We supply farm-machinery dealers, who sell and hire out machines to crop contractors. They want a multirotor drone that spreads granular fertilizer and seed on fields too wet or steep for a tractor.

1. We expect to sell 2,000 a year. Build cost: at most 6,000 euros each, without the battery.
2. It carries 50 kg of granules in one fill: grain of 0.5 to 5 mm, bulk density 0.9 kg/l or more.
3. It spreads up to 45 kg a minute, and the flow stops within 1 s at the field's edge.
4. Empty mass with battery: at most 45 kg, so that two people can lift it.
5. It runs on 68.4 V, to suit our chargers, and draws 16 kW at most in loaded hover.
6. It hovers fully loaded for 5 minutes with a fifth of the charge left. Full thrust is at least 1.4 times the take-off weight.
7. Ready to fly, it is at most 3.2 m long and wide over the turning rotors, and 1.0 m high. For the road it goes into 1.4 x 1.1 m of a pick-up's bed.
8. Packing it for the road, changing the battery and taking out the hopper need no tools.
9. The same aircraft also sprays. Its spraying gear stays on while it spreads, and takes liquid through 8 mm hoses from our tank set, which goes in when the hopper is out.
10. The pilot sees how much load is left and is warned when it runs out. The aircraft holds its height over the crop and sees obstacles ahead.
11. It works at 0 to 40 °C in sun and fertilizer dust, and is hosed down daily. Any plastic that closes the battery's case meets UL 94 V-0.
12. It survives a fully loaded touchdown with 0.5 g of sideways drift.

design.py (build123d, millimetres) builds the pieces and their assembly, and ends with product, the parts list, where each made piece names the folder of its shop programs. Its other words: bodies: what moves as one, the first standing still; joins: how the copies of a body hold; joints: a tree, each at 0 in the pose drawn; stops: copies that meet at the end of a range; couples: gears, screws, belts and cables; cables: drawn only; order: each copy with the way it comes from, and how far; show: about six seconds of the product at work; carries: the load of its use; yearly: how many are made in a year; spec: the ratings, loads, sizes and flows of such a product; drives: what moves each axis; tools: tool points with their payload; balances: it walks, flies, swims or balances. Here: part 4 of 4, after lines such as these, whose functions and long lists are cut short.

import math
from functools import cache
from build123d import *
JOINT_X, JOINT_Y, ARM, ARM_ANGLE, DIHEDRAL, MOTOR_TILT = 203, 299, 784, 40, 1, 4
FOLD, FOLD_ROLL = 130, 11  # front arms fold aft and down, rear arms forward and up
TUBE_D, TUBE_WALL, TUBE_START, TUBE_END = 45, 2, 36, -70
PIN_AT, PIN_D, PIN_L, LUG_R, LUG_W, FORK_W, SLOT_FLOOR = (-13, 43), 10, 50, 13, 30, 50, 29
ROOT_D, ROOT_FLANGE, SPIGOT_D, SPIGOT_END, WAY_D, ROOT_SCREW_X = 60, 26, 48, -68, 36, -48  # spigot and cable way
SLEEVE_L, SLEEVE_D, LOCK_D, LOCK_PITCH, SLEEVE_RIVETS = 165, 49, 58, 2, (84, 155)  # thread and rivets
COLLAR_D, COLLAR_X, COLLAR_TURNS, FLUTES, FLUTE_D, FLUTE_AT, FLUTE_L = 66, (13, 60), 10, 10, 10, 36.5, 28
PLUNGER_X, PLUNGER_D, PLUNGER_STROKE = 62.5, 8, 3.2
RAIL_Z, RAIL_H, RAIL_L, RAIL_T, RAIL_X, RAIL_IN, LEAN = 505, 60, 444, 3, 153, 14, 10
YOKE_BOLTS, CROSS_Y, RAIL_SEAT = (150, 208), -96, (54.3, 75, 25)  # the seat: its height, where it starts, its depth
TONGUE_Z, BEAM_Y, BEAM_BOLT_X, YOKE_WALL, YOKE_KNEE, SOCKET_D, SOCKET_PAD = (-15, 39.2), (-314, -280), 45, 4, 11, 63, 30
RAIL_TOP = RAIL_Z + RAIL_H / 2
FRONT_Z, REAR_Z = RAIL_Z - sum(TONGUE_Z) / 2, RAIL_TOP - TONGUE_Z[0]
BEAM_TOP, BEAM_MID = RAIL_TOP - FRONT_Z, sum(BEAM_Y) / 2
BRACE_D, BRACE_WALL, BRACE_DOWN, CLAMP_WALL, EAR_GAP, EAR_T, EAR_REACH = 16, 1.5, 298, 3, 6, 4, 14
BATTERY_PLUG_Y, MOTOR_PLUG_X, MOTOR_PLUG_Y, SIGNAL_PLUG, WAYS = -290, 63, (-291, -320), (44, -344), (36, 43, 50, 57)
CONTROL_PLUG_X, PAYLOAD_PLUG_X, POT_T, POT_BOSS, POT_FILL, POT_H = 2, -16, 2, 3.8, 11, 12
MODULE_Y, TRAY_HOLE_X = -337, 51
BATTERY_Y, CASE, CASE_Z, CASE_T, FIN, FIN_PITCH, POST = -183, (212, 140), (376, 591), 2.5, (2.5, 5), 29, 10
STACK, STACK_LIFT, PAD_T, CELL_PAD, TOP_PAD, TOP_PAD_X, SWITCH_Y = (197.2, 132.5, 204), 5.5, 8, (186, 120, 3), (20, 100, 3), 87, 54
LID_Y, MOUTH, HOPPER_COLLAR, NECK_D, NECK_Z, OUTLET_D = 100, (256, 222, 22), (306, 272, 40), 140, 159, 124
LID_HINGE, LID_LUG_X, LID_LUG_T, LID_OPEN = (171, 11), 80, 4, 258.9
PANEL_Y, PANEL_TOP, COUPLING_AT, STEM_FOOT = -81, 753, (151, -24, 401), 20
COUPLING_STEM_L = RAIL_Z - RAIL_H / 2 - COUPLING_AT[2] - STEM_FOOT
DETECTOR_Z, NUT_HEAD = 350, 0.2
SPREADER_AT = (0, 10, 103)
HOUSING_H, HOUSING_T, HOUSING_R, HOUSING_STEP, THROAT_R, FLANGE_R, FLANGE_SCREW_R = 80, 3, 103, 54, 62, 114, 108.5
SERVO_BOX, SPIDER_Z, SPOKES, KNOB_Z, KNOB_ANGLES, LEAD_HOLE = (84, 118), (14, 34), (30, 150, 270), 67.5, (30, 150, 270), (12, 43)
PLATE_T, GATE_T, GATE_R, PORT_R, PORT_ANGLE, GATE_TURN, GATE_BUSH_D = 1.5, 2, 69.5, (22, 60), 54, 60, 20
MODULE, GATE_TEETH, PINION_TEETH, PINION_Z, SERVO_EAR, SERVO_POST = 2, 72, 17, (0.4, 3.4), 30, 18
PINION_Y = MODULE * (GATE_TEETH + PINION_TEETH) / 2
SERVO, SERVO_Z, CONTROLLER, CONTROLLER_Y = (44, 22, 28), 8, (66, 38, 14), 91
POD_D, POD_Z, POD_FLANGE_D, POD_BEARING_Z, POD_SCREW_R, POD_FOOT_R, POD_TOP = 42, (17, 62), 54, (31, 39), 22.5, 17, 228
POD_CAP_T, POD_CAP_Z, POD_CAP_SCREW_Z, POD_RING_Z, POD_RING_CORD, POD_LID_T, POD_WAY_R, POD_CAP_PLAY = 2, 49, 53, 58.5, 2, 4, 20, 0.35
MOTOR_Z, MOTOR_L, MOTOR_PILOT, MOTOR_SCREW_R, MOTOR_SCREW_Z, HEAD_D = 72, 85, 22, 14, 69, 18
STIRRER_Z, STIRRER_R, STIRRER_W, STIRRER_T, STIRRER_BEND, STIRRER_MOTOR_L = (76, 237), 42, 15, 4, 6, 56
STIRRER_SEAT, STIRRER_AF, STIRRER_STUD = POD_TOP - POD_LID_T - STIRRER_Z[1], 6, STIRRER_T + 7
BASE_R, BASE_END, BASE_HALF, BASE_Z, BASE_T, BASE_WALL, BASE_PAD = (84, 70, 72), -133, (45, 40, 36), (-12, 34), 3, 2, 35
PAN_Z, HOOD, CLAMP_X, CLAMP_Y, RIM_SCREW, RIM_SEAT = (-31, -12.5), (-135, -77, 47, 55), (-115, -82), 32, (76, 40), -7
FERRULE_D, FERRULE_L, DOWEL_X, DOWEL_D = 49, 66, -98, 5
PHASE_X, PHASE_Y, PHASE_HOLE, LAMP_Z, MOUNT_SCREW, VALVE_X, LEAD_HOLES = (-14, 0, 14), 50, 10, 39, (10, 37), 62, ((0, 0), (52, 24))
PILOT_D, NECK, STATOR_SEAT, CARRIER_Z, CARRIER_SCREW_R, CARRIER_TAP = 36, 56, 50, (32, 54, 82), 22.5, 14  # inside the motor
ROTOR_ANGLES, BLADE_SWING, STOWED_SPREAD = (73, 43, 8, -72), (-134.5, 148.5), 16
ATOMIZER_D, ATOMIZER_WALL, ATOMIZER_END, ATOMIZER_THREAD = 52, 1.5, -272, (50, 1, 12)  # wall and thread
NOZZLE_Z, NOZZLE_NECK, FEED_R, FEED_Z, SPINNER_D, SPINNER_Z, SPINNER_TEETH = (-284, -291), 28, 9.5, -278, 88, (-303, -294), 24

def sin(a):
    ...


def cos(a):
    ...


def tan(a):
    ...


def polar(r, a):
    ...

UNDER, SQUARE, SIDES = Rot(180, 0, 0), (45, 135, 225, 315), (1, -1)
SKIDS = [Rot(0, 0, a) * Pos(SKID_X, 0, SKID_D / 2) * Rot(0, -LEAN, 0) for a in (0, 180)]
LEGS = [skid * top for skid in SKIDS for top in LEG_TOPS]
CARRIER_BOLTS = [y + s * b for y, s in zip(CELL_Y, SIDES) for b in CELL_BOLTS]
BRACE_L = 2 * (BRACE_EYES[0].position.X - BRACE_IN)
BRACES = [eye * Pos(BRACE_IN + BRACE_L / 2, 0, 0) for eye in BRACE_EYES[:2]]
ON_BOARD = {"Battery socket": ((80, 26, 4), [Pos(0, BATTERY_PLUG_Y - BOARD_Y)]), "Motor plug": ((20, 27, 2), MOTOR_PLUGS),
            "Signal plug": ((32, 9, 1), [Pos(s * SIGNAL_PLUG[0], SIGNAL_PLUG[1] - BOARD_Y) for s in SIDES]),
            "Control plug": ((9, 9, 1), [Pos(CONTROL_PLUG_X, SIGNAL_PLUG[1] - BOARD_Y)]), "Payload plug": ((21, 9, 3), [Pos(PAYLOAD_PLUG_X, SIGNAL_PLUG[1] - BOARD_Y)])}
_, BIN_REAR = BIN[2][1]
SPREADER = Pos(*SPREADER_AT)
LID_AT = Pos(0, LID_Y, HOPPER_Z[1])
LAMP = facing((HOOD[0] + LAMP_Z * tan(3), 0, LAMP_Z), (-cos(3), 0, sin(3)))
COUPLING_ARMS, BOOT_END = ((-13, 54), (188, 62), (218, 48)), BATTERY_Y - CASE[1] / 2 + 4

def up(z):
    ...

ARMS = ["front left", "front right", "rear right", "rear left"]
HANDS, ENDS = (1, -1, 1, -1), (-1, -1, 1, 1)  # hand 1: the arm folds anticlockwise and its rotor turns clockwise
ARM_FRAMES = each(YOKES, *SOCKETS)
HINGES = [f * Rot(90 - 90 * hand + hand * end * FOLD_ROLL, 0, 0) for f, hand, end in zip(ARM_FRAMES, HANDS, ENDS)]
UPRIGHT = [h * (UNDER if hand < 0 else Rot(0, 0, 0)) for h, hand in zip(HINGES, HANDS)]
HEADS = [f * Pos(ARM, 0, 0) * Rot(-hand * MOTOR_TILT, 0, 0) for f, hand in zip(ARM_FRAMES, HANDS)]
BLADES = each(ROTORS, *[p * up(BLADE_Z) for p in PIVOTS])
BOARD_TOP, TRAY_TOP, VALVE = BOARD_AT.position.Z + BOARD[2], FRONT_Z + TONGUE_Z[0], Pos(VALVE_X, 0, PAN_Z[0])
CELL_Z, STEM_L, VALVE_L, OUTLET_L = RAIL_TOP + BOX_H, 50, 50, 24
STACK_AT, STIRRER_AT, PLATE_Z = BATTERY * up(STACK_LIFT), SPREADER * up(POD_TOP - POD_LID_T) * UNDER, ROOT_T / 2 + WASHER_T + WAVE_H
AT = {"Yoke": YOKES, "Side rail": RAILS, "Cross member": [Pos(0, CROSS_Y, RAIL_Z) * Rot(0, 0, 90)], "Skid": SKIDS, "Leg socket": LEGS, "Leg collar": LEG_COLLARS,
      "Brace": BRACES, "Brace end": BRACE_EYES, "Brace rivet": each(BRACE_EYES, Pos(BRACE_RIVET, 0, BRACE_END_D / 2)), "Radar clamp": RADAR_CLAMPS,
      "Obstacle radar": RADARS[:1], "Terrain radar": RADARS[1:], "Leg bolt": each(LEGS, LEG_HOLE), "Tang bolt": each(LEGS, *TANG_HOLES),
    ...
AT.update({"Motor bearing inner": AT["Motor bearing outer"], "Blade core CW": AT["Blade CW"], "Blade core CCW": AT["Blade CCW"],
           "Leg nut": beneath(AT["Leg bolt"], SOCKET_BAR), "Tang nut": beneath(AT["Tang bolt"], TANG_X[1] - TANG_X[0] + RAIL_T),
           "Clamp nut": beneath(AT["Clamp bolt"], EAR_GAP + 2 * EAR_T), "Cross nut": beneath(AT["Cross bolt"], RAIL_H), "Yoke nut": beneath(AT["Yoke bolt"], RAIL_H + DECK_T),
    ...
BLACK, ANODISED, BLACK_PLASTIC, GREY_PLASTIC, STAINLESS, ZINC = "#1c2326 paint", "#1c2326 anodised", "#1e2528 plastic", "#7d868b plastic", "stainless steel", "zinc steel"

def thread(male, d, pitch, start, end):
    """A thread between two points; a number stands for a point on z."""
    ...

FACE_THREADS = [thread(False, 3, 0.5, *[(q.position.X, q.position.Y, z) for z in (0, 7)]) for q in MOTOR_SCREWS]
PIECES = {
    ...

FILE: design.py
    "Rear nut": {"bought": "ISO7040 M6", "finish": STAINLESS},
    "Beam bolt": {"bought": "ISO4762 M5x70", "finish": STAINLESS},
    "Beam nut": {"bought": "ISO7040 M5", "finish": STAINLESS},
    "Guide bolt": {"bought": "ISO4762 M5x65", "finish": STAINLESS},
    "Guide nut": {"bought": "ISO7040 M5", "finish": STAINLESS},
    "Board screw": {"bought": "ISO7380 M3x12", "finish": STAINLESS},
    "Cover screw": {"bought": "ISO7380 M4x10", "finish": STAINLESS},
    "Case screw": {"bought": "TAPPING 4.2x19", "finish": STAINLESS},
    "Cap bolt": {"bought": "ISO7380 M5x16", "finish": STAINLESS},
    "Cap nut": {"bought": "ISO7040 M5", "finish": STAINLESS},
    "Frame bolt": {"bought": "ISO7380 M4x12", "finish": STAINLESS},
    "Frame nut": {"bought": "ISO10511 M4", "finish": STAINLESS},
    "Lid bolt": {"bought": "ISO7380 M4x20", "finish": STAINLESS},
    "Lid nut": {"bought": "ISO10511 M4", "finish": STAINLESS},
    "Button bolt": {"bought": "ISO7380 M4x20", "finish": STAINLESS},
    "Button nut": {"bought": "ISO10511 M4", "finish": STAINLESS},
    "Detector screw": {"bought": "ISO4762 M4x12", "finish": STAINLESS},
    "Foot bolt": {"bought": "ISO7380 M5x16", "finish": STAINLESS},
    "Foot washer": {"bought": "large washer 5.3x15x1", "finish": STAINLESS, "grams": 1.2},
    "Foot nut": {"bought": "ISO7040 M5", "finish": STAINLESS},
    "Coupling nut": {"bought": "ISO7040 M6", "finish": STAINLESS},
    "Servo screw": {"bought": "ISO4762 M3x8", "finish": STAINLESS},
    "Pinion screw": {"bought": "ISO7380 M3x6", "finish": STAINLESS},
    "Brim bolt": {"bought": "ISO4762 M4x12", "finish": STAINLESS},
    "Brim nut": {"bought": "ISO10511 M4", "finish": STAINLESS},
    "Pod foot screw": {"bought": "ISO4762 M3x10", "finish": STAINLESS},
    "Motor screw": {"bought": "ISO4762 M3x8", "finish": STAINLESS},
    "Pod screw": {"bought": "ISO4762 M3x10", "finish": STAINLESS},
    "Pod cap screw": {"bought": "ISO7380 M3x8", "finish": STAINLESS},
    "Stirrer screw": {"bought": "ISO7380 M3x10", "finish": STAINLESS},
    "Stirrer washer": {"bought": "large washer ISO 7093 M4", "finish": STAINLESS, "grams": 0.8},
    "Stirrer nut": {"bought": "ISO10511 M4", "finish": STAINLESS},
    "Pin nut": {"bought": "ISO7040 M8", "finish": STAINLESS},
    "Root screw": {"bought": "ISO4762 M5x12", "finish": STAINLESS},
    "Clamp screw": {"bought": "ISO4762 M5x60", "finish": STAINLESS},
    "Rim screw": {"bought": "ISO4762 M4x16", "finish": STAINLESS},
    "Carrier screw": {"bought": "ISO4762 M5x16", "finish": STAINLESS},
    "Shaft nut": {"bought": "ISO10511 M12x1", "finish": STAINLESS},
    "Hub screw": {"bought": "ISO4762 M5x16", "finish": STAINLESS},
    "Pivot bolt": {"bought": "ISO7380 M8x35", "finish": ZINC},
    "Pivot nut": {"bought": "ISO7040 M8", "finish": ZINC},
    "Mount screw": {"bought": "ISO4762 M5x12", "finish": STAINLESS},
    "Atomizer screw": {"bought": "ISO7380 M3x6", "finish": STAINLESS},
    "Spinner screw": {"bought": "ISO4762 M3x12", "finish": STAINLESS},
    "Spinner nut": {"bought": "ISO10511 M4", "finish": STAINLESS},
    "Brace rivet": {"bought": "RIVET 4x22", "finish": "aluminium"},
    "Tube rivet": {"bought": "blind rivet ISO 15983 4x8", "finish": BLACK, "grams": 0.9},
    "Head dowel": {"bought": "ISO2338 5x10", "finish": STAINLESS},
    "Obstacle radar": {"bought": "obstacle radar 24 GHz, 12 V 4 W, CAN", "finish": BLACK_PLASTIC, "grams": 280},
    "Terrain radar": {"bought": "terrain radar 24 GHz, 12 V 2 W, CAN", "finish": GREY_PLASTIC, "grams": 130},
    "Load cell": {"bought": "sealed bending beam load cell 50 kg, 12 V 0.2 W, CAN", "finish": BLACK, "grams": 45},
    "Keeper pin": {"bought": "ball-lock pin 5 mm with lanyard", "finish": BLACK, "grams": 10},
    "Payload socket": {"bought": "sealed payload socket with its plugs, 100 V 15 A", "finish": BLACK_PLASTIC, "grams": 70},
    "Neck eyelet": {"bought": "tubular rivet 7x0.8", "finish": STAINLESS, "grams": 0.8},
    "Wall rivet nut": {"bought": "thin-head blind rivet nut M4", "finish": STAINLESS, "grams": 1.3, "threads": [thread(False, 4, 0.7, NUT_HEAD, -10)]},
    "Mount insert": {"bought": "INSERT M3x4"},
    "Sheet grommet": {"bought": "snap grommet 14 mm for 2 mm sheet", "finish": "black rubber", "material": "rubber EPDM", "grams": 0.5},
    "Large grommet": {"bought": "snap grommet 10 mm", "finish": "black rubber", "material": "rubber EPDM", "grams": 0.3},
    "Medium grommet": {"bought": "snap grommet 12 mm", "finish": "black rubber", "material": "rubber EPDM", "grams": 0.3},
    "Small grommet": {"bought": "snap grommet 6 mm", "finish": "black rubber", "material": "rubber EPDM", "grams": 0.2},
    "Battery knob": {"bought": "ball-lock pin 6 mm with knob and lanyard", "finish": BLACK, "grams": 16},
    "Spreader knob": {"bought": "index plunger M10x1 with a 5 mm pin and rest position", "finish": BLACK, "grams": 18, "threads": [thread(True, 10, 1, 0, -4.5)]},
    "Board standoff": {"bought": "STANDOFF M3x8"},
    "Servo post": {"bought": "STANDOFF M3x18"},
    "Cover nut": {"bought": "CLINCH M4"},
    "Battery socket": {"bought": "sealed blade socket 100 V 300 A, 500 A for 60 s, with CAN pins, contacts floating 1.5 mm", "finish": BLACK_PLASTIC, "grams": 120},
    "Battery plug": {"bought": "sealed blade plug 100 V 300 A, 500 A for 60 s, with CAN pins and boot", "finish": BLACK_PLASTIC, "grams": 130},
    "Motor plug": {"bought": "sealed latching socket with its keyed plug, 8 mm contacts, 100 V 120 A, 180 A peak", "finish": BLACK_PLASTIC, "grams": 40},
    "Signal plug": {"bought": "sealed 12 V and CAN header with its plugs", "finish": "white plastic", "grams": 6},
    "Control plug": {"bought": "sealed one-way 12 V and CAN header with its keyed plug", "finish": "white plastic", "grams": 2},
    "Payload plug": {"bought": "sealed power and CAN header with its keyed plug, 100 V 15 A", "finish": "#f0b000 plastic", "grams": 5},
    "Potting": {"bought": "soft clear polyurethane potting compound", "finish": "clear", "material": "TPU", "grams": 70},
    "Antenna": {"bought": "helical RTK antenna", "finish": BLACK_PLASTIC, "grams": 20},
    "Radio antenna": {"bought": "blade antenna 2.4 and 5.8 GHz", "finish": BLACK_PLASTIC, "grams": 50},
    "Flight controller": {"bought": "flight controller 12 V 5 W, on damping tape", "finish": BLACK, "grams": 90},
    "CAN hub": {"bought": "isolating CAN hub 12 V 1 W", "finish": BLACK_PLASTIC, "grams": 40},
    "Receiver": {"bought": "radio and RTK receiver 12 V 6 W", "finish": BLACK, "grams": 70},
    "Cell stack": {"bought": "lithium pouch cell stack 18S 30 Ah, 68.4 V 2052 Wh", "finish": "aluminium", "grams": 10900},
    "Battery manager": {"bought": "18S battery protection module 300 A, 500 A for 60 s, with CAN, precharge, fuse and thermistor", "finish": "green paint", "grams": 380},
    "Thermal pad": {"bought": "thermal gap pad 1.5 mm, 2 W/m K, with slip film, cut to size", "finish": "grey rubber", "material": "silicone", "grams": 118},
    "Power button": {"bought": "sealed push button 12 mm, 24 V 2 A", "finish": BLACK, "grams": 8, "threads": [thread(True, 12, 1, 0, -12)]},
    "Power button nut": {"bought": "ISO4035 M12x1", "finish": STAINLESS},
    "Battery vent": {"bought": "snap-in membrane pressure vent 8 mm with seal, UL 94 V-0, hose-proof", "finish": BLACK_PLASTIC, "grams": 1},
    "Button washer": {"bought": "light wave spring washer 4.3x9, 25 N", "finish": STAINLESS, "grams": 0.2},
    "Empty detector": {"bought": "millimetre-wave level sensor 12 V 1 W, with its M12 plug", "finish": BLACK_PLASTIC, "grams": 60},
    "Hose coupling": {"bought": "three-way push-in hose coupling 8 mm", "finish": BLACK_PLASTIC, "grams": 35, "threads": [thread(False, 6, 1, STEM_FOOT, STEM_FOOT - 10)]},
    "Coupling stem": {"bought": "nylon spacer M6, male at both ends", "finish": "white plastic", "material": "PA6", "grams": 6,
                      "threads": [thread(True, 6, 1, 0, 12), thread(True, 6, 1, -COUPLING_STEM_L, -COUPLING_STEM_L - 8)]},
    "Gate bush": {"bought": "flanged polymer bush 17x20x7", "finish": GREY_PLASTIC, "material": "acetal (POM)", "grams": 1},
    "Gate servo": {"bought": "sealed low-profile servo 12 V 15 W, 2 N m, 270 deg", "finish": BLACK_PLASTIC, "grams": 60},
    "Servo output": {"bought": "sealed low-profile servo 12 V 15 W, 2 N m, 270 deg", "finish": STAINLESS, "grams": 3, "threads": [thread(False, 3, 0.5, PINION_Z[0] + 0.1, PINION_Z[0] + 9)]},
    "Spreader controller": {"bought": "potted brushless speed controller 18S 15 A, with CAN and 12 V 4 A outputs for servo, motor and sensor", "finish": "#20402c plastic", "grams": 55},
    "Lip seal": {"bought": "shaft seal 10x22x7 NBR", "finish": "black rubber", "material": "rubber NBR", "grams": 4},
    "Stirrer seal": {"bought": "shaft seal 8x14x4 NBR", "finish": "black rubber", "material": "rubber NBR", "grams": 1},
    "Pod ring": {"bought": "ORING 51x2", "finish": "black rubber", "material": "rubber EPDM"},
    "Gate wiper": {"bought": "self-adhesive felt strip 5x4", "finish": "grey felt", "material": "felt", "grams": 3},
    "Pod bearing inner": {"bought": "BEARING 6000"},
    "Pod bearing outer": {"bought": "BEARING 6000"},
    "Gear motor": {"bought": "brushless planetary gear motor 36 mm, 68 V 250 W, 5:1, 1500 rpm", "finish": STAINLESS, "grams": 420, "threads": FACE_THREADS},
    "Gear motor output": {"bought": "brushless planetary gear motor 36 mm, 68 V 250 W, 5:1, 1500 rpm", "finish": STAINLESS, "grams": 15},
    "Stirrer motor": {"bought": "planetary gear motor 36 mm, 12 V 14 W, 139:1, 30 rpm", "finish": STAINLESS, "grams": 230, "threads": FACE_THREADS},
    "Stirrer motor output": {"bought": "planetary gear motor 36 mm, 12 V 14 W, 139:1, 30 rpm", "finish": STAINLESS, "grams": 15, "threads": [thread(True, 4, 0.7, STIRRER_SEAT - STIRRER_T + 0.2, STIRRER_SEAT - STIRRER_STUD)]},
    "Set screw": {"bought": "ISO4026 M4x5"},
    "Pinion washer": {"bought": "ISO7089 M3", "finish": STAINLESS},
    "Disc washer": {"bought": "wave spring washer DIN 137 B M8", "finish": STAINLESS, "grams": 0.7},
    "Disc nut": {"bought": "DIN466 M8", "finish": STAINLESS},
    "Arm tube": {"bought": "roll-wrapped carbon tube 45x41, cut and drilled", "finish": "#1b2326 plastic", "material": "carbon fibre", "grams": 290},
    "Hinge pin": {"bought": "shoulder screw ISO 7379 10x50 M8, class 12.9, zinc flake", "finish": ZINC, "grams": 44, "threads": [thread(True, 8, 1.25, -PIN_L, -PIN_L - 13)]},
    "Pin spring": {"bought": "conical spring washer DIN 6796 M8", "finish": STAINLESS, "grams": 3},
    "Hinge bush": {"bought": "wrapped bronze flanged bush 10x12x12", "finish": "bronze", "grams": 4.5},
    "Drag ring": {"bought": "ORING 49x2", "finish": "black rubber", "material": "rubber EPDM"},
    "Lock plunger": {"bought": "spring plunger 8 mm with a 4 mm pin, 8 N", "finish": STAINLESS, "grams": 2.5},
    "Lock pin": {"bought": "spring plunger 8 mm with a 4 mm pin, 8 N", "finish": STAINLESS, "grams": 1},
    "Rim washer": {"bought": "small washer ISO 7092 M4", "finish": STAINLESS, "grams": 0.2},
    "Lamp": {"bought": "navigation lamp, LED 12 V 2 W", "finish": "#bdf5cf plastic", "grams": 15},
    "Speed controller": {"bought": "potted FOC speed controller 18S, 100 A, 200 A peak, with keyed plugs for supply, motor, atomizer, valve and lamp", "finish": "#20402c plastic", "grams": 270},
    "Seam filler": {"bought": "thermal silicone gap filler, 3 W/m K", "finish": "black rubber", "material": "silicone", "grams": 1.5},
    "Stator": {"bought": "frameless outrunner motor 111x22, 60 rpm/V, 68 V 4000 W", "finish": "copper", "grams": 880},
    "Magnet ring": {"bought": "frameless outrunner motor 111x22, 60 rpm/V, 68 V 4000 W", "finish": "nickel", "grams": 420},
    "Motor bearing inner": {"bought": "BEARING 6002"},
    "Motor bearing outer": {"bought": "BEARING 6002"},
    "Blade washer": {"bought": "acetal thrust washer 14.2x32x1", "finish": GREY_PLASTIC, "material": "acetal (POM)", "grams": 1},
    "Blade spring": {"bought": "wave spring washer 14.3x28, 2.5 high when free, 150 N at 1 mm", "finish": STAINLESS, "grams": 1.5},
    "Blade bush": {"bought": "ground stainless steel spacer bush 8.2x14x19", "finish": STAINLESS, "grams": 15},
    "Atomizer motor": {"bought": "sealed liquid-cooled brushless motor 36 mm, 68 V 150 W, 16000 rpm", "finish": STAINLESS, "grams": 152,
                       "threads": [thread(False, 3, 0.5, (0, s * FEED_R, 0), (0, s * FEED_R, 7)) for s in SIDES]},
    "Atomizer rotor": {"bought": "sealed liquid-cooled brushless motor 36 mm, 68 V 150 W, 16000 rpm", "finish": STAINLESS, "grams": 8, "threads": [thread(True, 4, 0.7, SPINNER_Z[0] + 0.2, SPINNER_Z[0] - 6)]},
    "Elbow": {"bought": "swivel hose elbow M6", "finish": BLACK_PLASTIC, "grams": 6, "threads": [thread(True, 6, 1, (0, 0, 0), (-6, 0, 0))]},
    "Elbow washer": {"bought": "bonded sealing washer M6, stainless with FKM lip", "finish": STAINLESS, "grams": 0.3},
    "Valve stem": {"bought": "bulkhead hose fitting M12 with strainer", "finish": BLACK_PLASTIC, "grams": 18, "threads": [thread(True, 12, 1.75, 0, 15), thread(False, 10, 1, -STEM_L, 10 - STEM_L)]},
    "Valve": {"bought": "in-line solenoid valve 12 V 3 W", "finish": "#c9cecb plastic", "grams": 55, "threads": [thread(True, 10, 1, 0, 8), thread(False, 10, 1, -VALVE_L, 10 - VALVE_L)]},
    "Valve outlet": {"bought": "push-in hose fitting M10x1", "finish": BLACK_PLASTIC, "grams": 8, "threads": [thread(True, 10, 1, 0, 8)]},
}


# ---------------------------------------------------------------- bodies, joins and joints

def every(*names):
    return [f"{name}-{i + 1}" for name in names for i in range(len(AT[name]))]


def share(k, *names, of=4):
    """The copies that belong to arm, side or blade number k."""
    return [f"{name}-{k * n + i + 1}" for name in names for n in [len(AT[name]) // of] for i in range(n)]


def place_of(copy):
    name, number = copy.rsplit("-", 1)
    return AT[name][int(number) - 1]


def xyz(v):
    return [round(c, 4) for c in v]


def point(place, *p):
    return xyz((place * Pos(*p)).position)


def way(place, *v):
    return xyz((place * Pos(*v)).position - place.position)


def pairs(how, first, second):
    """Joins each copy of the first piece to the copy of the second that it sits in."""
    n, m = len(AT[first]), len(AT[second])
    return [[copy, f"{second}-{i * m // n + 1}", how] for i, copy in enumerate(every(first))]


def hinge(name, on, moves, place, axis=(0, 0, 1), **more):
    return {"name": name, "type": "hinge", "on": on, "moves": moves, "at": xyz(place.position), "axis": way(place, *axis), **more}


BLADE_COPIES = [f"Blade {'CW' if HANDS[i // 2] > 0 else 'CCW'}-{i // 4 * 2 + i % 2 + 1}" for i in range(8)]
CORE_COPIES = [copy.replace("Blade", "Blade core") for copy in BLADE_COPIES]
BLADE_NAMES = [f"{arm} blade {n}" for arm in ARMS for n in (1, 2)]
BODIES = {"frame": ["Yoke-1"], "disc": every("Disc shaft", "Pod bearing inner", "Gear motor output", "Set screw", "Slinger", "Disc", "Disc washer", "Disc nut"), "gate": every("Gate"),
          "stirrer": every("Stirrer", "Stirrer motor output", "Stirrer washer", "Stirrer nut"),
          "pinion": every("Pinion", "Pinion washer", "Pinion screw", "Servo output"), "lid": every("Lid", "Lid gasket"), "left button": ["Turn button-1"], "right button": ["Turn button-2"]}
JOINTS = [hinge("disc", "frame", "disc", SPREADER), hinge("stirrer", "frame", "stirrer", SPREADER * up(POD_TOP)), hinge("gate", "frame", "gate", SPREADER, range=[0, GATE_TURN]),
          hinge("gate servo", "frame", "pinion", AT["Pinion"][0], (0, 0, -1), range=[0, GATE_TURN * GATE_TEETH / PINION_TEETH]),
          hinge("lid", "frame", "lid", LID_AT * Pos(0, *LID_HINGE), (-1, 0, 0), range=[0, LID_OPEN], after={"left button": 180, "right button": 180}, holds_by="hand"),
          *[hinge(f"{side} button", "frame", f"{side} button", AT["Turn button"][i], holds_by=[f"Button washer-{i + 1}", f"Turn button-{i + 1}"]) for i, side in enumerate(("left", "right"))]]
STOPS = [{"joint": "lid", "at": at, "between": ["Lid-1", stop]} for at, stop in ((0, "Lid frame-1"), (LID_OPEN, "Yoke-2"))]
DRIVES = [{"joint": "disc", "by": every("Gear motor", "Gear motor output"), "rated": 1.6, "peak": 3.5, "speed": 9000},  # flings 54 kg a minute at 1000 rpm, 40 at 1500
          {"joint": "stirrer", "by": every("Stirrer motor", "Stirrer motor output"), "rated": 2.5, "peak": 6, "speed": 180},
          {"joint": "gate servo", "by": every("Gate servo", "Servo output"), "rated": 0.8, "peak": 2, "speed": 300}]


def stowed(k):
    """Lock pin in, collar undone, hub across the arm, both blades laid back along it, just clear of the hopper and the other arm."""
    back = HANDS[k] * STOWED_SPREAD
    return {f"{ARMS[k]} catch": PLUNGER_STROKE, f"{ARMS[k]} lock": 360 * COLLAR_TURNS, f"{ARMS[k]} rotor": 90 + back - ROTOR_ANGLES[k], BLADE_NAMES[2 * k]: 90, BLADE_NAMES[2 * k + 1]: -90}


for k, arm in enumerate(ARMS):
    n, under = k + 1, {} if ENDS[k] < 0 else {**stowed(3 - k), f"{ARMS[3 - k]} fold": FOLD}
    BODIES[f"{arm} arm"] = share(k, "Hinge sleeve", "Hinge bush", "Arm tube", "Tube rivet", "Lock plunger", "Motor base", "Base pan", "Clamp screw", "Rim screw", "Rim washer", "Lamp", "Speed controller", "Stator carrier",
                                 "Carrier screw", "Stator", "Motor bearing outer", "Atomizer mount", "Mount screw", "Atomizer tube", "Atomizer screw", "Feed cap", "Atomizer motor", "Spinner screw",
                                 "Mount insert", "Small grommet", "Large grommet", "Tube ferrule", "Head dowel", "Seam filler", "Elbow", "Elbow washer", "Valve stem", "Valve", "Valve outlet")
    BODIES[f"{arm} collar"] = share(k, "Lock collar", "Drag ring")
    BODIES[f"{arm} catch"] = share(k, "Lock pin")
    BODIES[f"{arm} rotor"] = share(k, "Bell", "Magnet ring", "Motor shaft", "Motor bearing inner", "Bearing spacer", "Shaft nut", "Hub", "Hub screw", "Hub plate", "Pivot bolt", "Pivot nut",
                                   "Blade washer", "Blade spring", "Blade bush")
    BODIES[f"{arm} spinner"] = share(k, "Spinner", "Atomizer rotor", "Spinner nut")
    JOINTS += [hinge(f"{arm} fold", "frame", f"{arm} arm", HINGES[k] * Pos(*PIN_AT), range=[0, FOLD], after={**under, **stowed(k)}, holds_by=[f"Lock collar-{n}", f"Hinge root-{n}"]),
               {**hinge(f"{arm} catch", f"{arm} arm", f"{arm} catch", AT["Lock pin"][k], (0, 0, -1), range=[0, PLUNGER_STROKE]), "type": "slide"},
               {**hinge(f"{arm} lock", f"{arm} arm", f"{arm} collar", HINGES[k], (1, 0, 0), range=[0, 360 * COLLAR_TURNS], after={f"{arm} catch": PLUNGER_STROKE}),
                "type": "screw", "pitch": LOCK_PITCH, "comes_out": True},  # its thread is on the hinge root; off that, it rides on the arm's sleeve
               hinge(f"{arm} rotor", f"{arm} arm", f"{arm} rotor", HEADS[k] * up(CARRIER_Z[1])), hinge(f"{arm} atomizer", f"{arm} arm", f"{arm} spinner", HEADS[k] * up(ATOMIZER_END))]
    STOPS += [{"joint": f"{arm} fold", "at": at, "between": [f"Hinge sleeve-{n}", f"Hinge root-{n}"]} for at in (0, FOLD)]
    STOPS += [{"joint": f"{arm} lock", "at": at, "between": [f"Lock collar-{n}", stop]} for at, stop in ((0, f"Hinge sleeve-{n}"), (360 * COLLAR_TURNS, f"Tube rivet-{4 * k + 1}"))]
    STOPS += [{"joint": f"{arm} catch", "at": at, "between": [f"Lock pin-{n}", f"Lock plunger-{n}"]} for at in (0, PLUNGER_STROKE)]
    DRIVES += [{"joint": f"{arm} rotor", "by": share(k, "Stator", "Magnet ring"), "rated": 13, "peak": 24, "speed": 16800},
               {"joint": f"{arm} atomizer", "by": share(k, "Atomizer motor", "Atomizer rotor"), "rated": 0.09, "peak": 0.2, "speed": 96000}]
    for i in (2 * k, 2 * k + 1):
        BODIES[BLADE_NAMES[i]] = [BLADE_COPIES[i], CORE_COPIES[i]]
        JOINTS += [hinge(BLADE_NAMES[i], f"{arm} rotor", BLADE_NAMES[i], BLADES[i], range=sorted(-HANDS[k] * a for a in BLADE_SWING), holds_by=[f"Blade washer-{2 * i + 2}", BLADE_COPIES[i]])]

# Screws in tapped metal go in with threadlocker, which is not listed as a join
JOINS = [*[join for first, second in (("Hinge bush", "Hinge sleeve"), ("Motor bearing outer", "Stator carrier"), ("Board standoff", "Deck"), ("Cover nut", "Deck"), ("Servo post", "Gate plate"),
                                      ("Lip seal", "Pod body"), ("Pod bearing outer", "Pod body"), ("Pod bearing inner", "Disc shaft"),
                                      ("Mount insert", "Atomizer mount"), ("Head dowel", "Base pan"), ("Stirrer seal", "Pod cap"))
           for join in pairs("press", first, second)],
         *[join for first, second in (("Small grommet", "Base pan"), ("Large grommet", "Motor base"), ("Medium grommet", "Spreader housing"), ("Keeper pin", "Hopper foot"), ("Battery knob", "Battery guide"), ("Battery vent", "Battery base"))
           for join in pairs("snap", first, second)],
         *[[copy, wall, "snap"] for copy, wall in zip(every("Sheet grommet"), ("Deck-1", "Deck-1", "Avionics tray-1", "Avionics tray-1"))],
         *[join for first, second in (("Arm tube", "Hinge sleeve"), ("Stator", "Stator carrier"), ("Magnet ring", "Bell"), ("Lamp", "Motor base"), ("Speed controller", "Base pan"), ("Antenna", "Deck"),
                                      ("Flight controller", "Avionics tray"), ("CAN hub", "Avionics tray"), ("Receiver", "Avionics tray"), ("Corner guard", "Finned housing"), ("Lid gasket", "Lid"),
                                      ("Cell pad", "Cell stack"), ("Top pad", "Cell stack"), ("Thermal pad", "Cell stack"), ("Battery manager", "Cell stack"), ("Potting", "Potting tray"),
                                      ("Tube ferrule", "Arm tube"), ("Lock plunger", "Hinge sleeve"), ("Seam filler", "Base pan"), ("Radio antenna", "Rail insert"),
                                      ("Conduit", "Pod body"), ("Spreader controller", "Spreader housing"), ("Neck gasket", "Spreader housing"), ("Gate wiper", "Spreader housing"))
           for join in pairs("glue", first, second)],
         *pairs("clamp", "Motor base", "Tube ferrule"), *pairs("clamp", "Leg collar", "Skid"), *pairs("clamp", "Radar clamp", "Brace"),
         *pairs("crimp", "Tube rivet", "Hinge sleeve"), *pairs("crimp", "Neck eyelet", "Hopper"), *pairs("crimp", "Wall rivet nut", "Hopper"),
         *[join for plug in ON_BOARD for join in pairs("solder", plug, "Power board")],
         *[[skin, core, "overmould"] for skin, core in zip(BLADE_COPIES, CORE_COPIES)]]


# ---------------------------------------------------------------- cables and hoses

def cable(d, corners, finish="black rubber"):
    """Runs straight from corner to corner, each (body, point) or a point of the frame, with bends of 3.2 diameters."""
    bodies, points = zip(*[c if isinstance(c[0], str) else ("frame", c) for c in corners])
    points = [Vector(*p) for p in points]
    ways = [(b - a).normalized() for a, b in zip(points, points[1:])]
    through = [(bodies[0], points[0], ways[0])]
    for body, corner, before, after in zip(bodies[1:], points[1:], ways, ways[1:]):
        reach = 3.2 * d * tan(before.get_angle(after) / 2)
        through += [(body, corner - before * reach, before), (body, corner + after * reach, after)] if reach > 1 else [(body, corner, after)]
    return {"d": d, "finish": finish, "through": [[body, xyz(p), xyz(w)] for body, p, w in through + [(bodies[-1], points[-1], ways[-1])]]}


def in_head(k, *points):
    return [(f"{ARMS[k]} arm", point(HEADS[k], *p)) for p in points]


def through_arm(k, outer, z, beyond):
    """From a point beyond the root's spigot through the hinge, in the inner or outer lane; then four loose turns in the tube, which pay out 100 mm when the arm folds."""
    y = HANDS[k] * outer * LANE_Y
    start = math.degrees(math.atan2(math.copysign(1, z), math.copysign(1, y)))
    entry = LOW_LANE + HIGH_LANE - z if ENDS[k] > 0 and outer > 0 else z  # a rear hose comes in from below, and the lead over it passes round it in the sleeve
    passing = [(sum(SLEEVE_RIVETS) / 2, 0, 0)] if entry > z else []
    in_tube = [(SLEEVE_RIVETS[0] - 20, y, entry), *passing, (SLEEVE_L + 5, y, z), *[(SLEEVE_L + 35 + COIL_STEP * n, *polar(COIL_R, start + 90 * n)) for n in range(17)]]
    return [point(ARM_FRAMES[k], SPIGOT_END - beyond, y, entry), point(ARM_FRAMES[k], ROOT_SCREW_X + 10, y, entry), *[(f"{ARMS[k]} arm", point(UPRIGHT[k], *p)) for p in in_tube]]


def from_coupling(s, arm, lead=30):
    """A hose's start at one of the coupling's arms."""
    a, length = COUPLING_ARMS[arm]
    return [(s * COUPLING_AT[0], COUPLING_AT[1] + r * cos(a), COUPLING_AT[2] + r * sin(a)) for r in (length, length + lead)]


def along_leg(i):
    """Tied to the inside of a left leg and on along the top of its brace, to the radar."""
    leg, brace, s = LEGS[i], BRACES[i].position, (-1, 1)[i]
    return [point(leg, -17, -17 * s, -30), point(leg, -14, -14 * s, -70), point(leg, -10.2, -10.2 * s, -95), point(leg, -10.2, -10.2 * s, 40 - BRACE_DOWN),
            (130, brace.Y, brace.Z + 11), (45, brace.Y, brace.Z + 11), (24, brace.Y + s * 14, brace.Z), (20, brace.Y + s * 14, brace.Z - 36)]

LANE_X, LANE_Y, LOW_LANE, HIGH_LANE, GAP_X, COIL_R, COIL_STEP = 138.5, 8.5, -5, 5.5, 133.5, 17, 27
PLUG_END, PLUG_Z, PLUG_TOP, HEADER_TOP, ESC_END = MOTOR_PLUG_X + 35, BOARD_TOP + 10, BOARD_TOP + 18, BOARD_TOP + 12, -55
HEADER_Y, STACK_TOP, RED, HOSE = SIGNAL_PLUG[1], STACK_AT.position.Z + STACK[2], "#a3201b rubber", "#e8eeea plastic"
# The full hopper's sides swell toward the rails, so hoses and the payload cable pass the rails' flanges only at its corners.
CABLES = []
for k, s in enumerate((1, -1, -1, 1)):
    lanes = {name: through_arm(k, outer, z, beyond[ENDS[k] > 0]) for name, outer, z, beyond in
             (("outer", 1, LOW_LANE, (30, 22)), ("inner", -1, LOW_LANE, (30, 14)), ("signal", -1, HIGH_LANE, (11, 15)), ("hose", 1, HIGH_LANE, (22, 27)))}
    over = lambda name, z: (*lanes[name][0][:2], z)
    if ENDS[k] < 0:
        starts = {name: [(s * PLUG_END, y, PLUG_Z), (s * x, y, PLUG_Z), over(name, PLUG_Z)] for name, x, y in (("outer", 131, MOTOR_PLUG_Y[1] - 4), ("inner", 122, MOTOR_PLUG_Y[1] + 4))}
        starts["signal"] = [(s * WAYS[2], HEADER_Y, HEADER_TOP), (s * WAYS[2], HEADER_Y, 576), (s * 141, -300, 571), over("signal", 566)]
        slack = [(COUPLING_AT[0], -175, 358), (GAP_X, -72, 440)] if s > 0 else [(-140, -125, 385), (-GAP_X, -72, 440)]
        starts["hose"] = [*from_coupling(s, 2), *slack, (s * GAP_X, -72, 551), (s * LANE_X, -112, 551), over("hose", 551)]
    else:
        starts = {name: [(s * 88, y, PLUG_TOP), (s * 100, y, z), (s * LANE_X, y, z), (s * LANE_X, 120, z)] for name, y, z in (("outer", MOTOR_PLUG_Y[0] + 5, 587), ("inner", MOTOR_PLUG_Y[0] - 5, 580))}
        starts["signal"] = [(s * WAYS[1], HEADER_Y, HEADER_TOP), (s * WAYS[1], HEADER_Y, 579), (s * LANE_X, -308, 573), (s * LANE_X, 120, 573)]
        starts["hose"] = [*from_coupling(s, 0, 208), over("hose", RAIL_Z - 45)]
    y = HANDS[k] * LANE_Y
    ends = {"outer": [(TUBE_END - 30, y, LOW_LANE), (ESC_END, y, LOW_LANE)], "inner": [(TUBE_END - 30, -y, LOW_LANE), (ESC_END, -y, LOW_LANE)],
            "signal": [(TUBE_END - 60, -y, HIGH_LANE), (TUBE_END - 10, 0, -8), (ESC_END, 0, -12)], "hose": [(TUBE_END - 30, y, HIGH_LANE), (0, y, 7), (VALVE_X, 0, 11), (VALVE_X, 0, PAN_Z[0] + 15)]}
    plus, minus = ("inner", "outer") if HANDS[k] > 0 else ("outer", "inner")  # the arms are mirrored, but all plugs and all controllers have one pinout
    CABLES += [cable(d, starts[name] + lanes[name] + in_head(k, *ends[name]), finish) for name, d, finish in ((plus, 6.5, RED), (minus, 6.5, "black rubber"), ("signal", 4, "black rubber"), ("hose", 8, HOSE))]
    outlet, valve = PAN_Z[0] - STEM_L - VALVE_L - OUTLET_L, PAN_Z[0] - STEM_L - 10
    CABLES += [*[cable(6.5, in_head(k, (x, 29, -12), (x, PHASE_Y, -12), (x, PHASE_Y, CARRIER_Z[1] - 5))) for x in PHASE_X],
               cable(3, in_head(k, (-40, 0, -1), (-40, 0, 27.5), (-92, 0, 27.5), (-120, 0, LAMP_Z - 0.5), (LAMP.position.X, 0, LAMP_Z))),
               cable(4, in_head(k, (0, 0, PAN_Z[0] + BASE_WALL), (0, 0, ATOMIZER_END + 48))),
               cable(3, in_head(k, (33, 24, -10), (*LEAD_HOLES[1], -10), (*LEAD_HOLES[1], valve), (56.8, 12.5, valve))),
               cable(10, in_head(k, (VALVE_X, 0, outlet), (VALVE_X, 0, outlet - 22), (ATOMIZER_D / 2 + 9.5, 0, FEED_Z + 32), (ATOMIZER_D / 2 + 9.5, 0, FEED_Z + 16)), HOSE)]
for s in SIDES:
    pole, cell_x, cell_z = RED if s > 0 else "black rubber", s * (RAIL_X - 9), CELL_Z + 3
    CABLES += [*[cable(10, [(s * x, BATTERY_Y - 40, 599), (s * x, BOOT_END, 599)], pole) for x in (9, 21)],
               *[cable(10, [(s * x, BATTERY_Y + 50, STACK_TOP), (s * x, BATTERY_Y + 40, STACK_TOP + 10)], pole) for x in (30, 42)],
               cable(3, [(s * RAIL_X, CARRIER_BOLTS[3] - 7, cell_z), (s * RAIL_X, CARRIER_BOLTS[1] + 7, cell_z)]),
               cable(3, [(cell_x, 8, cell_z), (s * 132, 8, cell_z), (s * 132, -12, 586), (s * 132, -88, 586), (s * 145, -106, 586), (s * 145, -308, 586), (s * WAYS[0], HEADER_Y, 584), (s * WAYS[0], HEADER_Y, HEADER_TOP)]),
               cable(3, [(s * 36.5, MODULE_Y - 12, TRAY_TOP + 8), (s * (63 + 2 * s), MODULE_Y - 12, TRAY_TOP + 8)]),
               cable(2.5, [(-61, MODULE_Y + s * 1.5, 489), (-TRAY_HOLE_X, MODULE_Y + s * 1.5, 489), (-TRAY_HOLE_X, MODULE_Y + s * 1.5, 464), (s * 120, -285, 472), (s * 128, -236, 472), (s * 136, -140, 483),
                           (s * 136, -120, 473), (s * 136, -76, 473), (s * 136, -50, 490), (s * 147.5, 30, 490), (s * 147.5, YOKE_BOLTS[1] - 7, 490)])]
SPREADER_LEAD, SOCKET_Z = (SPREADER_AT[1] + CONTROLLER_Y + CONTROLLER[1] / 2, SPREADER_AT[2] + LEAD_HOLE[1]), REAR_Z + TONGUE_Z[0] - 26
CABLES += [cable(3, [(0, BATTERY_Y - 40, 599), (0, BOOT_END, 599)]), cable(3, [(0, BATTERY_Y + SWITCH_Y - 6, 596), (0, BATTERY_Y + 40, 596)]),
           cable(5, [(WAYS[3], HEADER_Y, HEADER_TOP), (WAYS[3], HEADER_Y, 580), (105, HEADER_Y, 580), (105, HEADER_Y, TRAY_TOP + 16)]),
           cable(2.5, [(132.4, -336.5, 552), (111, HEADER_Y - 1, 552), (111, HEADER_Y - 1, 516), (-75, HEADER_Y - 6, 516), (-75, HEADER_Y - 6, TRAY_TOP + 17)]),
           cable(2.5, [(-132.4, -336.5, 552), (-111, HEADER_Y, 552), (-111, HEADER_Y, TRAY_TOP + 17)]),
           cable(4, [(CONTROL_PLUG_X, HEADER_Y, HEADER_TOP), (CONTROL_PLUG_X, HEADER_Y - 8, 578), (-106, HEADER_Y - 5, 578), (-106, HEADER_Y, 548), (-106, HEADER_Y, 520), (-20, HEADER_Y, 520), (-20, HEADER_Y, TRAY_TOP + 19)]),
           cable(3, [(65, MODULE_Y - 1.6, 490), (TRAY_HOLE_X, MODULE_Y - 1.6, 490), (TRAY_HOLE_X, MODULE_Y - 1.6, 465), *along_leg(0)]),
           cable(3, [(65, MODULE_Y + 1.6, 490), (TRAY_HOLE_X, MODULE_Y + 1.6, 490), (TRAY_HOLE_X, MODULE_Y + 1.6, 463), (122, -280, 468), (GAP_X, -230, 470), (142, -150, 462), (142, 150, 472), *along_leg(1)]),
           cable(6, [(PAYLOAD_PLUG_X, HEADER_Y, HEADER_TOP), (PAYLOAD_PLUG_X, HEADER_Y, 585), (-LANE_X, -305, 569), (-LANE_X, -40, 566), (-LANE_X, 170, RAIL_TOP + 6), (-GAP_X, 236, RAIL_TOP + 6),
                     (-GAP_X, 262, SOCKET_Z + 5), (-GAP_X, -BEAM_MID, SOCKET_Z + 5), (-32, -BEAM_MID, SOCKET_Z + 5)]),
           cable(5, [(-1.6, -BEAM_MID, SOCKET_Z), (-1.6, 285, 290), (-1.6, 190, SPREADER_LEAD[1]), (-1.6, *SPREADER_LEAD)]),
           cable(3, [(0, BIN_REAR + 9, DETECTOR_Z - 52), (2.6, BIN_REAR + 9, 270), (2.6, 180, SPREADER_LEAD[1]), (2.6, *SPREADER_LEAD)]),
           cable(4, [point(SPREADER, 0, y, z) for y, z in ((CONTROLLER_Y - CONTROLLER[1] / 2, LEAD_HOLE[1] - 1.5), (POD_WAY_R - 1.5, LEAD_HOLE[1] - 1.5), (POD_WAY_R + 1.5, MOTOR_Z + 4), (POD_WAY_R, MOTOR_Z + MOTOR_L - 8))]),
           cable(2.5, [point(SPREADER, x, PINION_Y, z) for x, z in ((SERVO[0] / 2, 26), (SERVO_EAR + 0.5, 26), (SERVO_EAR + 0.5, HOUSING_STEP - HOUSING_T - CONTROLLER[2]))]),
           cable(3, [point(SPREADER, 0, 0, z) for z in (MOTOR_Z + MOTOR_L, POD_TOP - POD_LID_T - STIRRER_MOTOR_L)])]


# ---------------------------------------------------------------- order of assembly

def put(copies, direction=None, travel=0):
    return [{"put": copies, **({"from": list(direction), "travel": travel} if direction else {})}]


def axial(copies, travel, v=(0, 0, 1)):
    """Each copy comes along an axis of its own place; those that come the same way share a step."""
    ways = {}
    for copy in copies:
        ways.setdefault(tuple(way(place_of(copy), *v)), []).append(copy)
    return [step for direction, same in ways.items() for step in put(same, direction, travel)]


def poured(copies):
    return [{"put": copies, "in_place": "poured"}]


def by_path(copy, *moves):
    return [{"put": [copy], "path": [list(m) for m in moves]}]


def group(name, steps, direction, travel):
    return [{"group": name, "steps": steps}, *put([f"@{name}"], direction, travel)]


ABOVE, BELOW = (0, 0, 1), (0, 0, -1)


def side_steps(i):
    two, out = lambda *names: share(i, *names, of=2), way(SKIDS[i], 1, 0, 0)
    steps = put(two("Skid")) + axial(two("Leg collar"), BRACE_DOWN + 30) + axial(two("Leg socket"), 80) + axial(two("Leg bolt"), 60) + axial(two("Leg nut"), 20)
    return steps + put(two("Side rail"), [-c for c in out], 30) + axial(two("Tang bolt"), 30) + axial(two("Tang nut"), 45)


def brace_steps(i):
    two = lambda *names: share(i, *names, of=2)
    steps = put(two("Brace")) + put(two("Radar clamp"), (1, 0, 0), BRACE_L / 2 + 20) + axial([f"Brace end-{i + 1}", f"Brace end-{4 - i}"], 40, (-1, 0, 0))
    steps += axial([f"Brace rivet-{i + 1}", f"Brace rivet-{4 - i}"], 30) + put([("Obstacle radar-1", "Terrain radar-1")[i]], BELOW, 40)
    return steps + axial([f"Clamp bolt-{i + 5}"], 30) + axial([f"Clamp nut-{i + 5}"], 20)


def hinge_steps(k):
    one, out, back = lambda *names: share(k, *names), way(HINGES[k], 1, 0, 0), way(HINGES[k], -1, 0, 0)
    collar = put(one("Lock collar")) + put(one("Drag ring"), out, 15)
    steps = put(one("Hinge sleeve")) + axial(one("Hinge bush"), 20) + put(one("Arm tube"), out, SLEEVE_L) + axial(one("Lock plunger", "Lock pin"), 15)
    steps += group(f"{ARMS[k]} collar", collar, out, ARM)
    steps[-1]["aside"] = {f"Lock pin-{k + 1}": way(AT["Lock pin"][k], 0, 0, -PLUNGER_STROKE)}
    steps += axial(one("Tube rivet"), 15) + put(one("Tube ferrule"), out, FERRULE_L + 5)
    return steps + put(one("Hinge root"), back, 60) + axial(one("Hinge spacer"), 15) + axial(one("Hinge pin"), 70) + axial(one("Pin spring"), 20) + axial(one("Pin nut"), 20)


def drive_steps(k):
    one, top, down = lambda *names: share(k, *names), way(HEADS[k], 0, 0, 1), way(HEADS[k], 0, 0, -1)
    bearing = lambda i: [one("Motor bearing inner")[i], one("Motor bearing outer")[i]]
    bell = put(one("Bell")) + put(one("Magnet ring"), down, 45) + put(one("Motor shaft"), top, 80)
    motor = put(one("Stator carrier")) + put(bearing(0), down, 20) + put(one("Bearing spacer"), top, 50) + put(bearing(1), top, 20) + put(one("Stator"), top, 40)
    motor += group(f"{ARMS[k]} base", put(one("Motor base")) + put(one("Large grommet"), top, 10), down, 40)
    motor += axial(one("Carrier screw"), 65) + group(f"{ARMS[k]} bell", bell, top, 80) + axial(one("Shaft nut"), 55) + axial(one("Lamp"), 15)
    pan = put(one("Base pan")) + put(one("Speed controller", "Rim washer", "Head dowel"), top, 30) + poured(one("Seam filler")) + put(one("Valve stem", "Small grommet"), down, 25)
    atomizer = put(one("Feed cap")) + put(one("Atomizer motor", "Atomizer rotor"), top, 55) + axial(one("Spinner screw"), 35) + put(one("Spinner"), down, 25) + axial(one("Spinner nut"), 15)
    atomizer += put(one("Atomizer tube"), top, 60) + axial(one("Elbow washer"), 10) + axial(one("Elbow"), 25, (1, 0, 0))
    atomizer += group(f"{ARMS[k]} mount", put(one("Atomizer mount")) + axial(one("Mount insert"), 10), top, 30) + axial(one("Atomizer screw"), 15)
    steps = group(f"{ARMS[k]} motor", motor, top, 50) + group(f"{ARMS[k]} pan", pan, down, 40) + axial(one("Clamp screw"), 70) + axial(one("Rim screw"), 120)
    return steps + group(f"{ARMS[k]} atomizer", atomizer, down, 30) + axial(one("Mount screw"), 110) + put(one("Valve"), down, 20) + put(one("Valve outlet"), down, 20)


def propeller_steps(k):
    one, top = lambda *names: share(k, *names), way(HEADS[k], 0, 0, 1)
    steps = put(one("Hub")) + put(one("Blade bush"), top, 20) + put(one("Blade washer")[::2], top, 25)
    for i in (2 * k, 2 * k + 1):
        steps += group(BLADE_NAMES[i], put([CORE_COPIES[i]]) + put([BLADE_COPIES[i]], top, 60), top, 30)
    steps += put(one("Blade washer")[1::2], top, 15) + put(one("Blade spring"), top, 15) + put(one("Hub plate"), top, 15) + axial(one("Pivot bolt"), 40) + axial(one("Pivot nut"), 20)
    return group(f"{ARMS[k]} propeller", steps, top, 20) + axial(one("Hub screw"), 50)


DECK_STEPS = put(["Deck-1"]) + put(every("Board standoff"), BELOW, 15) + axial(every("Cover nut"), 10) + put(every("Antenna") + every("Sheet grommet")[:2], ABOVE, 40)
TRAY_STEPS = put(["Avionics tray-1"]) + put([*every("Flight controller", "CAN hub", "Receiver"), *every("Sheet grommet")[2:]], ABOVE, 20)
BOARD_STEPS = put(["Power board-1"]) + put(every(*ON_BOARD), ABOVE, 20) + put(["Potting tray-1"], BELOW, 20) + poured(["Potting-1"])
LID_STEPS = put(["Lid-1"]) + put(["Lid gasket-1"], BELOW, 20)
HOPPER_STEPS = (put(["Hopper-1"]) + axial(every("Neck eyelet", "Wall rivet nut"), 20) + put(every("Hopper foot"), BELOW, 20) + axial(every("Foot bolt"), 40)
                + [step for c in every("Foot washer", "Foot nut") for p in [place_of(c).position] for step in by_path(c, (0, 0, 80), (-p.X, LID_Y - p.Y, 0), (0, 0, 200))]
                + put(["Lid frame-1"], ABOVE, 20) + axial(every("Frame bolt"), 30)
                + [step for c in every("Frame nut") for step in by_path(c, (0, 0, -10), (-math.copysign(50, place_of(c).position.X), 0, 0), (0, 0, 50))]
                + group("lid", LID_STEPS, ABOVE, 30) + axial(every("Lid bolt"), 25) + axial(every("Lid nut"), 15) + put(every("Turn button"), ABOVE, 20) + put(every("Button washer"), ABOVE, 20)
                + axial(every("Button bolt"), 30) + [step for c in every("Button nut") for step in by_path(c, (0, 0, -6.8), (0, -120, 0))])
SHAFT_STEPS = (put(["Disc shaft-1"]) + put(["Pod bearing inner-2", "Pod bearing outer-2"], BELOW, 90) + put(["Pod bearing inner-1", "Pod bearing outer-1"], BELOW, 80) + axial(["Set screw-1"], 20)
               + group("gear motor", put(every("Gear motor", "Gear motor output")) + put(["Motor flange-1"], BELOW, 35) + axial(every("Motor screw"), 35), ABOVE, 35))  # the set screw is tightened last, through a slot of the flange
POD_CAP_STEPS = put(["Pod cap-1"]) + put(every("Stirrer motor", "Stirrer motor output"), BELOW, 210) + axial(every("Stirrer screw"), 30) + put(["Stirrer seal-1"], ABOVE, 30)
POD_STEPS = (put(["Pod body-1"]) + put(["Lip seal-1"], BELOW, 15) + put(["Pod ring-1"], ABOVE, 15) + group("shaft", SHAFT_STEPS, ABOVE, 110) + axial(every("Pod screw"), 120)
             + group("pod cap", POD_CAP_STEPS, ABOVE, 120) + axial(every("Pod cap screw"), 20) + put(["Stirrer-1"], ABOVE, 180) + put(["Stirrer washer-1"], ABOVE, 15) + put(["Stirrer nut-1"], ABOVE, 15))
GATE_STEPS = (put(["Gate plate-1"]) + put(every("Servo post"), BELOW, 25) + put(["Gate-1"], ABOVE, 25) + put(["Gate bush-1"], ABOVE, 15)
              + group("servo", put(every("Gate servo", "Servo output")) + put(["Pinion-1"], BELOW, 15) + axial(["Pinion washer-1"], 10) + axial(["Pinion screw-1"], 15), ABOVE, 30) + axial(every("Servo screw"), 40))
SPREADER_STEPS = (put(["Spreader housing-1"]) + put(["Neck gasket-1"], ABOVE, 35) + put(["Gate wiper-1"], BELOW, 15) + group("pod", POD_STEPS, ABOVE, 125) + axial(every("Pod foot screw"), 65)
                  + axial(["Conduit-1"], 100) + axial(["Medium grommet-1"], 10) + put(["Slinger-1", "Spreader controller-1"], BELOW, 55) + group("gate", GATE_STEPS, BELOW, 90)
                  + put(["Brim-1"], BELOW, 45) + axial(every("Brim bolt"), 90) + axial(every("Brim nut"), 40) + put(["Disc-1"], BELOW, 55) + put(["Disc washer-1"], BELOW, 30) + put(["Disc nut-1"], BELOW, 30))
CAP_STEPS = put(["Battery cap-1"]) + put(["Battery handle-1"], ABOVE, 20) + put(["Battery plug-1"], BELOW, 30) + axial(every("Cap bolt"), 40) + axial(every("Cap nut"), 50)
CAP_STEPS += axial(["Power button-1"], 25) + axial(["Power button nut-1"], 25)
STACK_STEPS = put(["Cell stack-1"]) + axial(every("Cell pad", "Top pad", "Thermal pad"), 15)
BATTERY_STEPS = (put(["Finned housing-1"]) + put(["Battery base-1"], BELOW, 20) + axial(["Battery vent-1"], 15) + axial(every("Case screw")[:4], 55) + put(every("Corner guard"), ABOVE, 220) + group("cells", STACK_STEPS, ABOVE, 230)
                 + put(["Battery manager-1"], ABOVE, 20) + group("cap", CAP_STEPS, ABOVE, 40) + axial(every("Case screw")[4:], 70))

ORDER = put(["Yoke-1"]) + group("left side", side_steps(0), (1, 0, 0), 120) + put(["Cross member-1"], (-1, 0, 0), 40) + group("right side", side_steps(1), (-1, 0, 0), 120)
ORDER += axial(every("Cross bolt"), 80) + axial(every("Cross nut"), 20)
for i in (0, 1):
    ORDER += group(f"brace {i + 1}", brace_steps(i), (0, *way(LEGS[i], 0, 0, -1)[1:]), 50)
ORDER += axial(every("Clamp bolt")[:4], 30) + axial(every("Clamp nut")[:4], 20) + put(["Rail insert-1"], (-1, 0, 0), 35) + put(["Rail insert-2"], (1, 0, 0), 35)
ORDER += put(every("Radio antenna"), (0, 1, 0), 30) + put(["Yoke-2", *every("Cell carrier")], ABOVE, 30) + axial(every("Rear bolt"), 140) + axial(every("Rear nut"), 20)
ORDER += put(every("Load cell"), ABOVE, 30) + axial(every("Cell bolt"), 90) + put(every("Coupling stem"), BELOW, 20) + put(every("Hose coupling"), BELOW, 20)
ORDER += [step for c in every("Coupling nut") for step in by_path(c, (0, 0, 14), (-math.copysign(40, place_of(c).position.X), 0, 0))]
ORDER += [step for c in every("Cell nut") for step in by_path(c, (0, 0, -14), (-math.copysign(40, place_of(c).position.X), 0, 0))]
for k, arm in enumerate(ARMS):
    ORDER += group(f"{arm} hinge", hinge_steps(k), way(ARM_FRAMES[k], 1, 0, 0), 60) + axial(share(k, "Root screw"), 25) + drive_steps(k)
ORDER += group("deck", DECK_STEPS, ABOVE, 40) + axial(every("Yoke bolt"), 80) + axial(every("Yoke nut"), 14) + put(every("Battery guide"), ABOVE, 40) + axial(every("Guide bolt"), 75) + axial(every("Guide nut"), 70)
ORDER += group("tray", TRAY_STEPS, BELOW, 40) + put(["Payload socket-1"], BELOW, 30) + axial(every("Beam bolt"), 80) + axial(every("Beam nut"), 30)
ORDER += group("board", BOARD_STEPS, ABOVE, 60) + axial(every("Board screw"), 60) + put(["Nose cover-1"], ABOVE, 150) + axial(every("Cover catch"), 10) + axial(every("Cover screw"), 20)
# With the keeper pins and the spreader's knobs pulled and the level sensor unplugged, the hopper lifts out of the standing aircraft and leaves the spreader free.
ORDER += group("hopper", HOPPER_STEPS + axial(["Empty detector-1"], 25) + axial(every("Detector screw"), 30), ABOVE, 470) + axial(every("Keeper pin"), 35)
ORDER += group("spreader", SPREADER_STEPS, BELOW, 200) + axial(every("Spreader knob"), 25) + [step for k in range(4) for step in propeller_steps(k)]
ORDER += group("battery", BATTERY_STEPS, ABOVE, 280) + axial(every("Battery knob"), 40)


def flying(turns, gate):
    """Rotors and disc so many turns on, with the gate servo at this angle."""
    return {**{f"{arm} rotor": -360 * hand * turns for arm, hand in zip(ARMS, HANDS)}, **{f"{arm} atomizer": 540 * turns for arm in ARMS}, "disc": -360 * turns, "stirrer": 30 * turns, "gate servo": gate}


def parked(turns):
    """After so many turns of the rotors, all four arms are made ready to fold."""
    moves = {joint: value for k in range(4) for joint, value in stowed(k).items()}
    return {**moves, **{f"{arm} rotor": moves[f"{arm} rotor"] - 360 * hand * turns for arm, hand in zip(ARMS, HANDS)}}


product = {
    "name": "Agricultural spreading quadcopter", "yearly": 2000, "pieces": PIECES, "bodies": BODIES, "joins": JOINS, "joints": JOINTS, "stops": STOPS, "drives": DRIVES, "balances": True,
    "couples": [{"follows": "gate", "drive": "gate servo", "ratio": PINION_TEETH / GATE_TEETH, "between": ["Gate-1", "Pinion-1"]}],
    "tools": [{"on": "Hopper-1", "at": [0, LID_Y, RAIL_TOP], "payload_kg": 50}], "carries": [{"on": ["Hopper-1"], "newtons": 490}],
    # 68.4 V (78.3 V full), 240 A in hover, 460 A at peak: cell stack > battery manager > blade plug (300 A, 500 A for 60 s) > power board.
    #   In flight the manager only warns over CAN, and its 600 A fuse is for a short. The power button and the remote's stop switch it off, and all drives with it.
    #   4 x 55 A (110 A peak): motor plugs (120 A) > red and black 8 AWG leads > speed controllers > three 8 AWG phase leads (82 A, 150 A peak) > rotor motors, sensorless.
    #   Each speed controller feeds its atomizer motor (2.2 A), and at 12 V its valve and lamp; it takes CAN from a signal header.
    #   4.5 A (9 A peak), on a 12 A fuse: payload plug > payload cable > payload socket > spreader lead > spreader controller > at 12 V, gate servo and level sensor,
    #   and by a five-core lead through the conduit > gear motor and, at 12 V, stirrer motor.
    # 12 V, 1.7 A, for flight only: its own converter on the power board > control plug > flight controller > receiver with two RTK and two radio antennas.
    # 12 V, 1.7 A: second converter > a resettable fuse for each way of the signal headers > load cells, speed controllers' CAN, CAN hub > both radars.
    # Each arm's leads and hose come as one loom, coiled in a braided sleeve that draws them back into the tube; the sleeve is left out
    # The hoses are among the cables. They end at their couplings, as the spray tank with its pumps is out while the hopper is in
    # Looms and hoses are tied to the deck, rails and legs every 150 mm; the ties are left out
    "cables": CABLES, "order": ORDER,
    "show": [{"move": flying(1, 250), "seconds": 1, "steady": True}, {"move": flying(3, 0), "seconds": 1, "steady": True}, {"move": flying(7, 0), "seconds": 2, "steady": True},
             {"move": {f"{arm} catch": PLUNGER_STROKE for arm in ARMS}, "seconds": 0.2}, {"move": parked(7), "seconds": 0.8},
             *[{"move": {f"{arm} fold": FOLD for arm in pair}, "seconds": 0.8} for pair in (ARMS[:2], ARMS[2:])]],
    "spec": {"grams": 45000, "size": [None, None, 885], "volts": 68.4, "watts": 16000,
             "flows": [{"of": "water", "bar": 1, "in": point(HEADS[0], ATOMIZER_D / 2 + 9.5, 0, FEED_Z + 14), "out": point(HEADS[0], FEED_R, 0, NOZZLE_Z[1] + 1), "bore": 2.5}]},
}
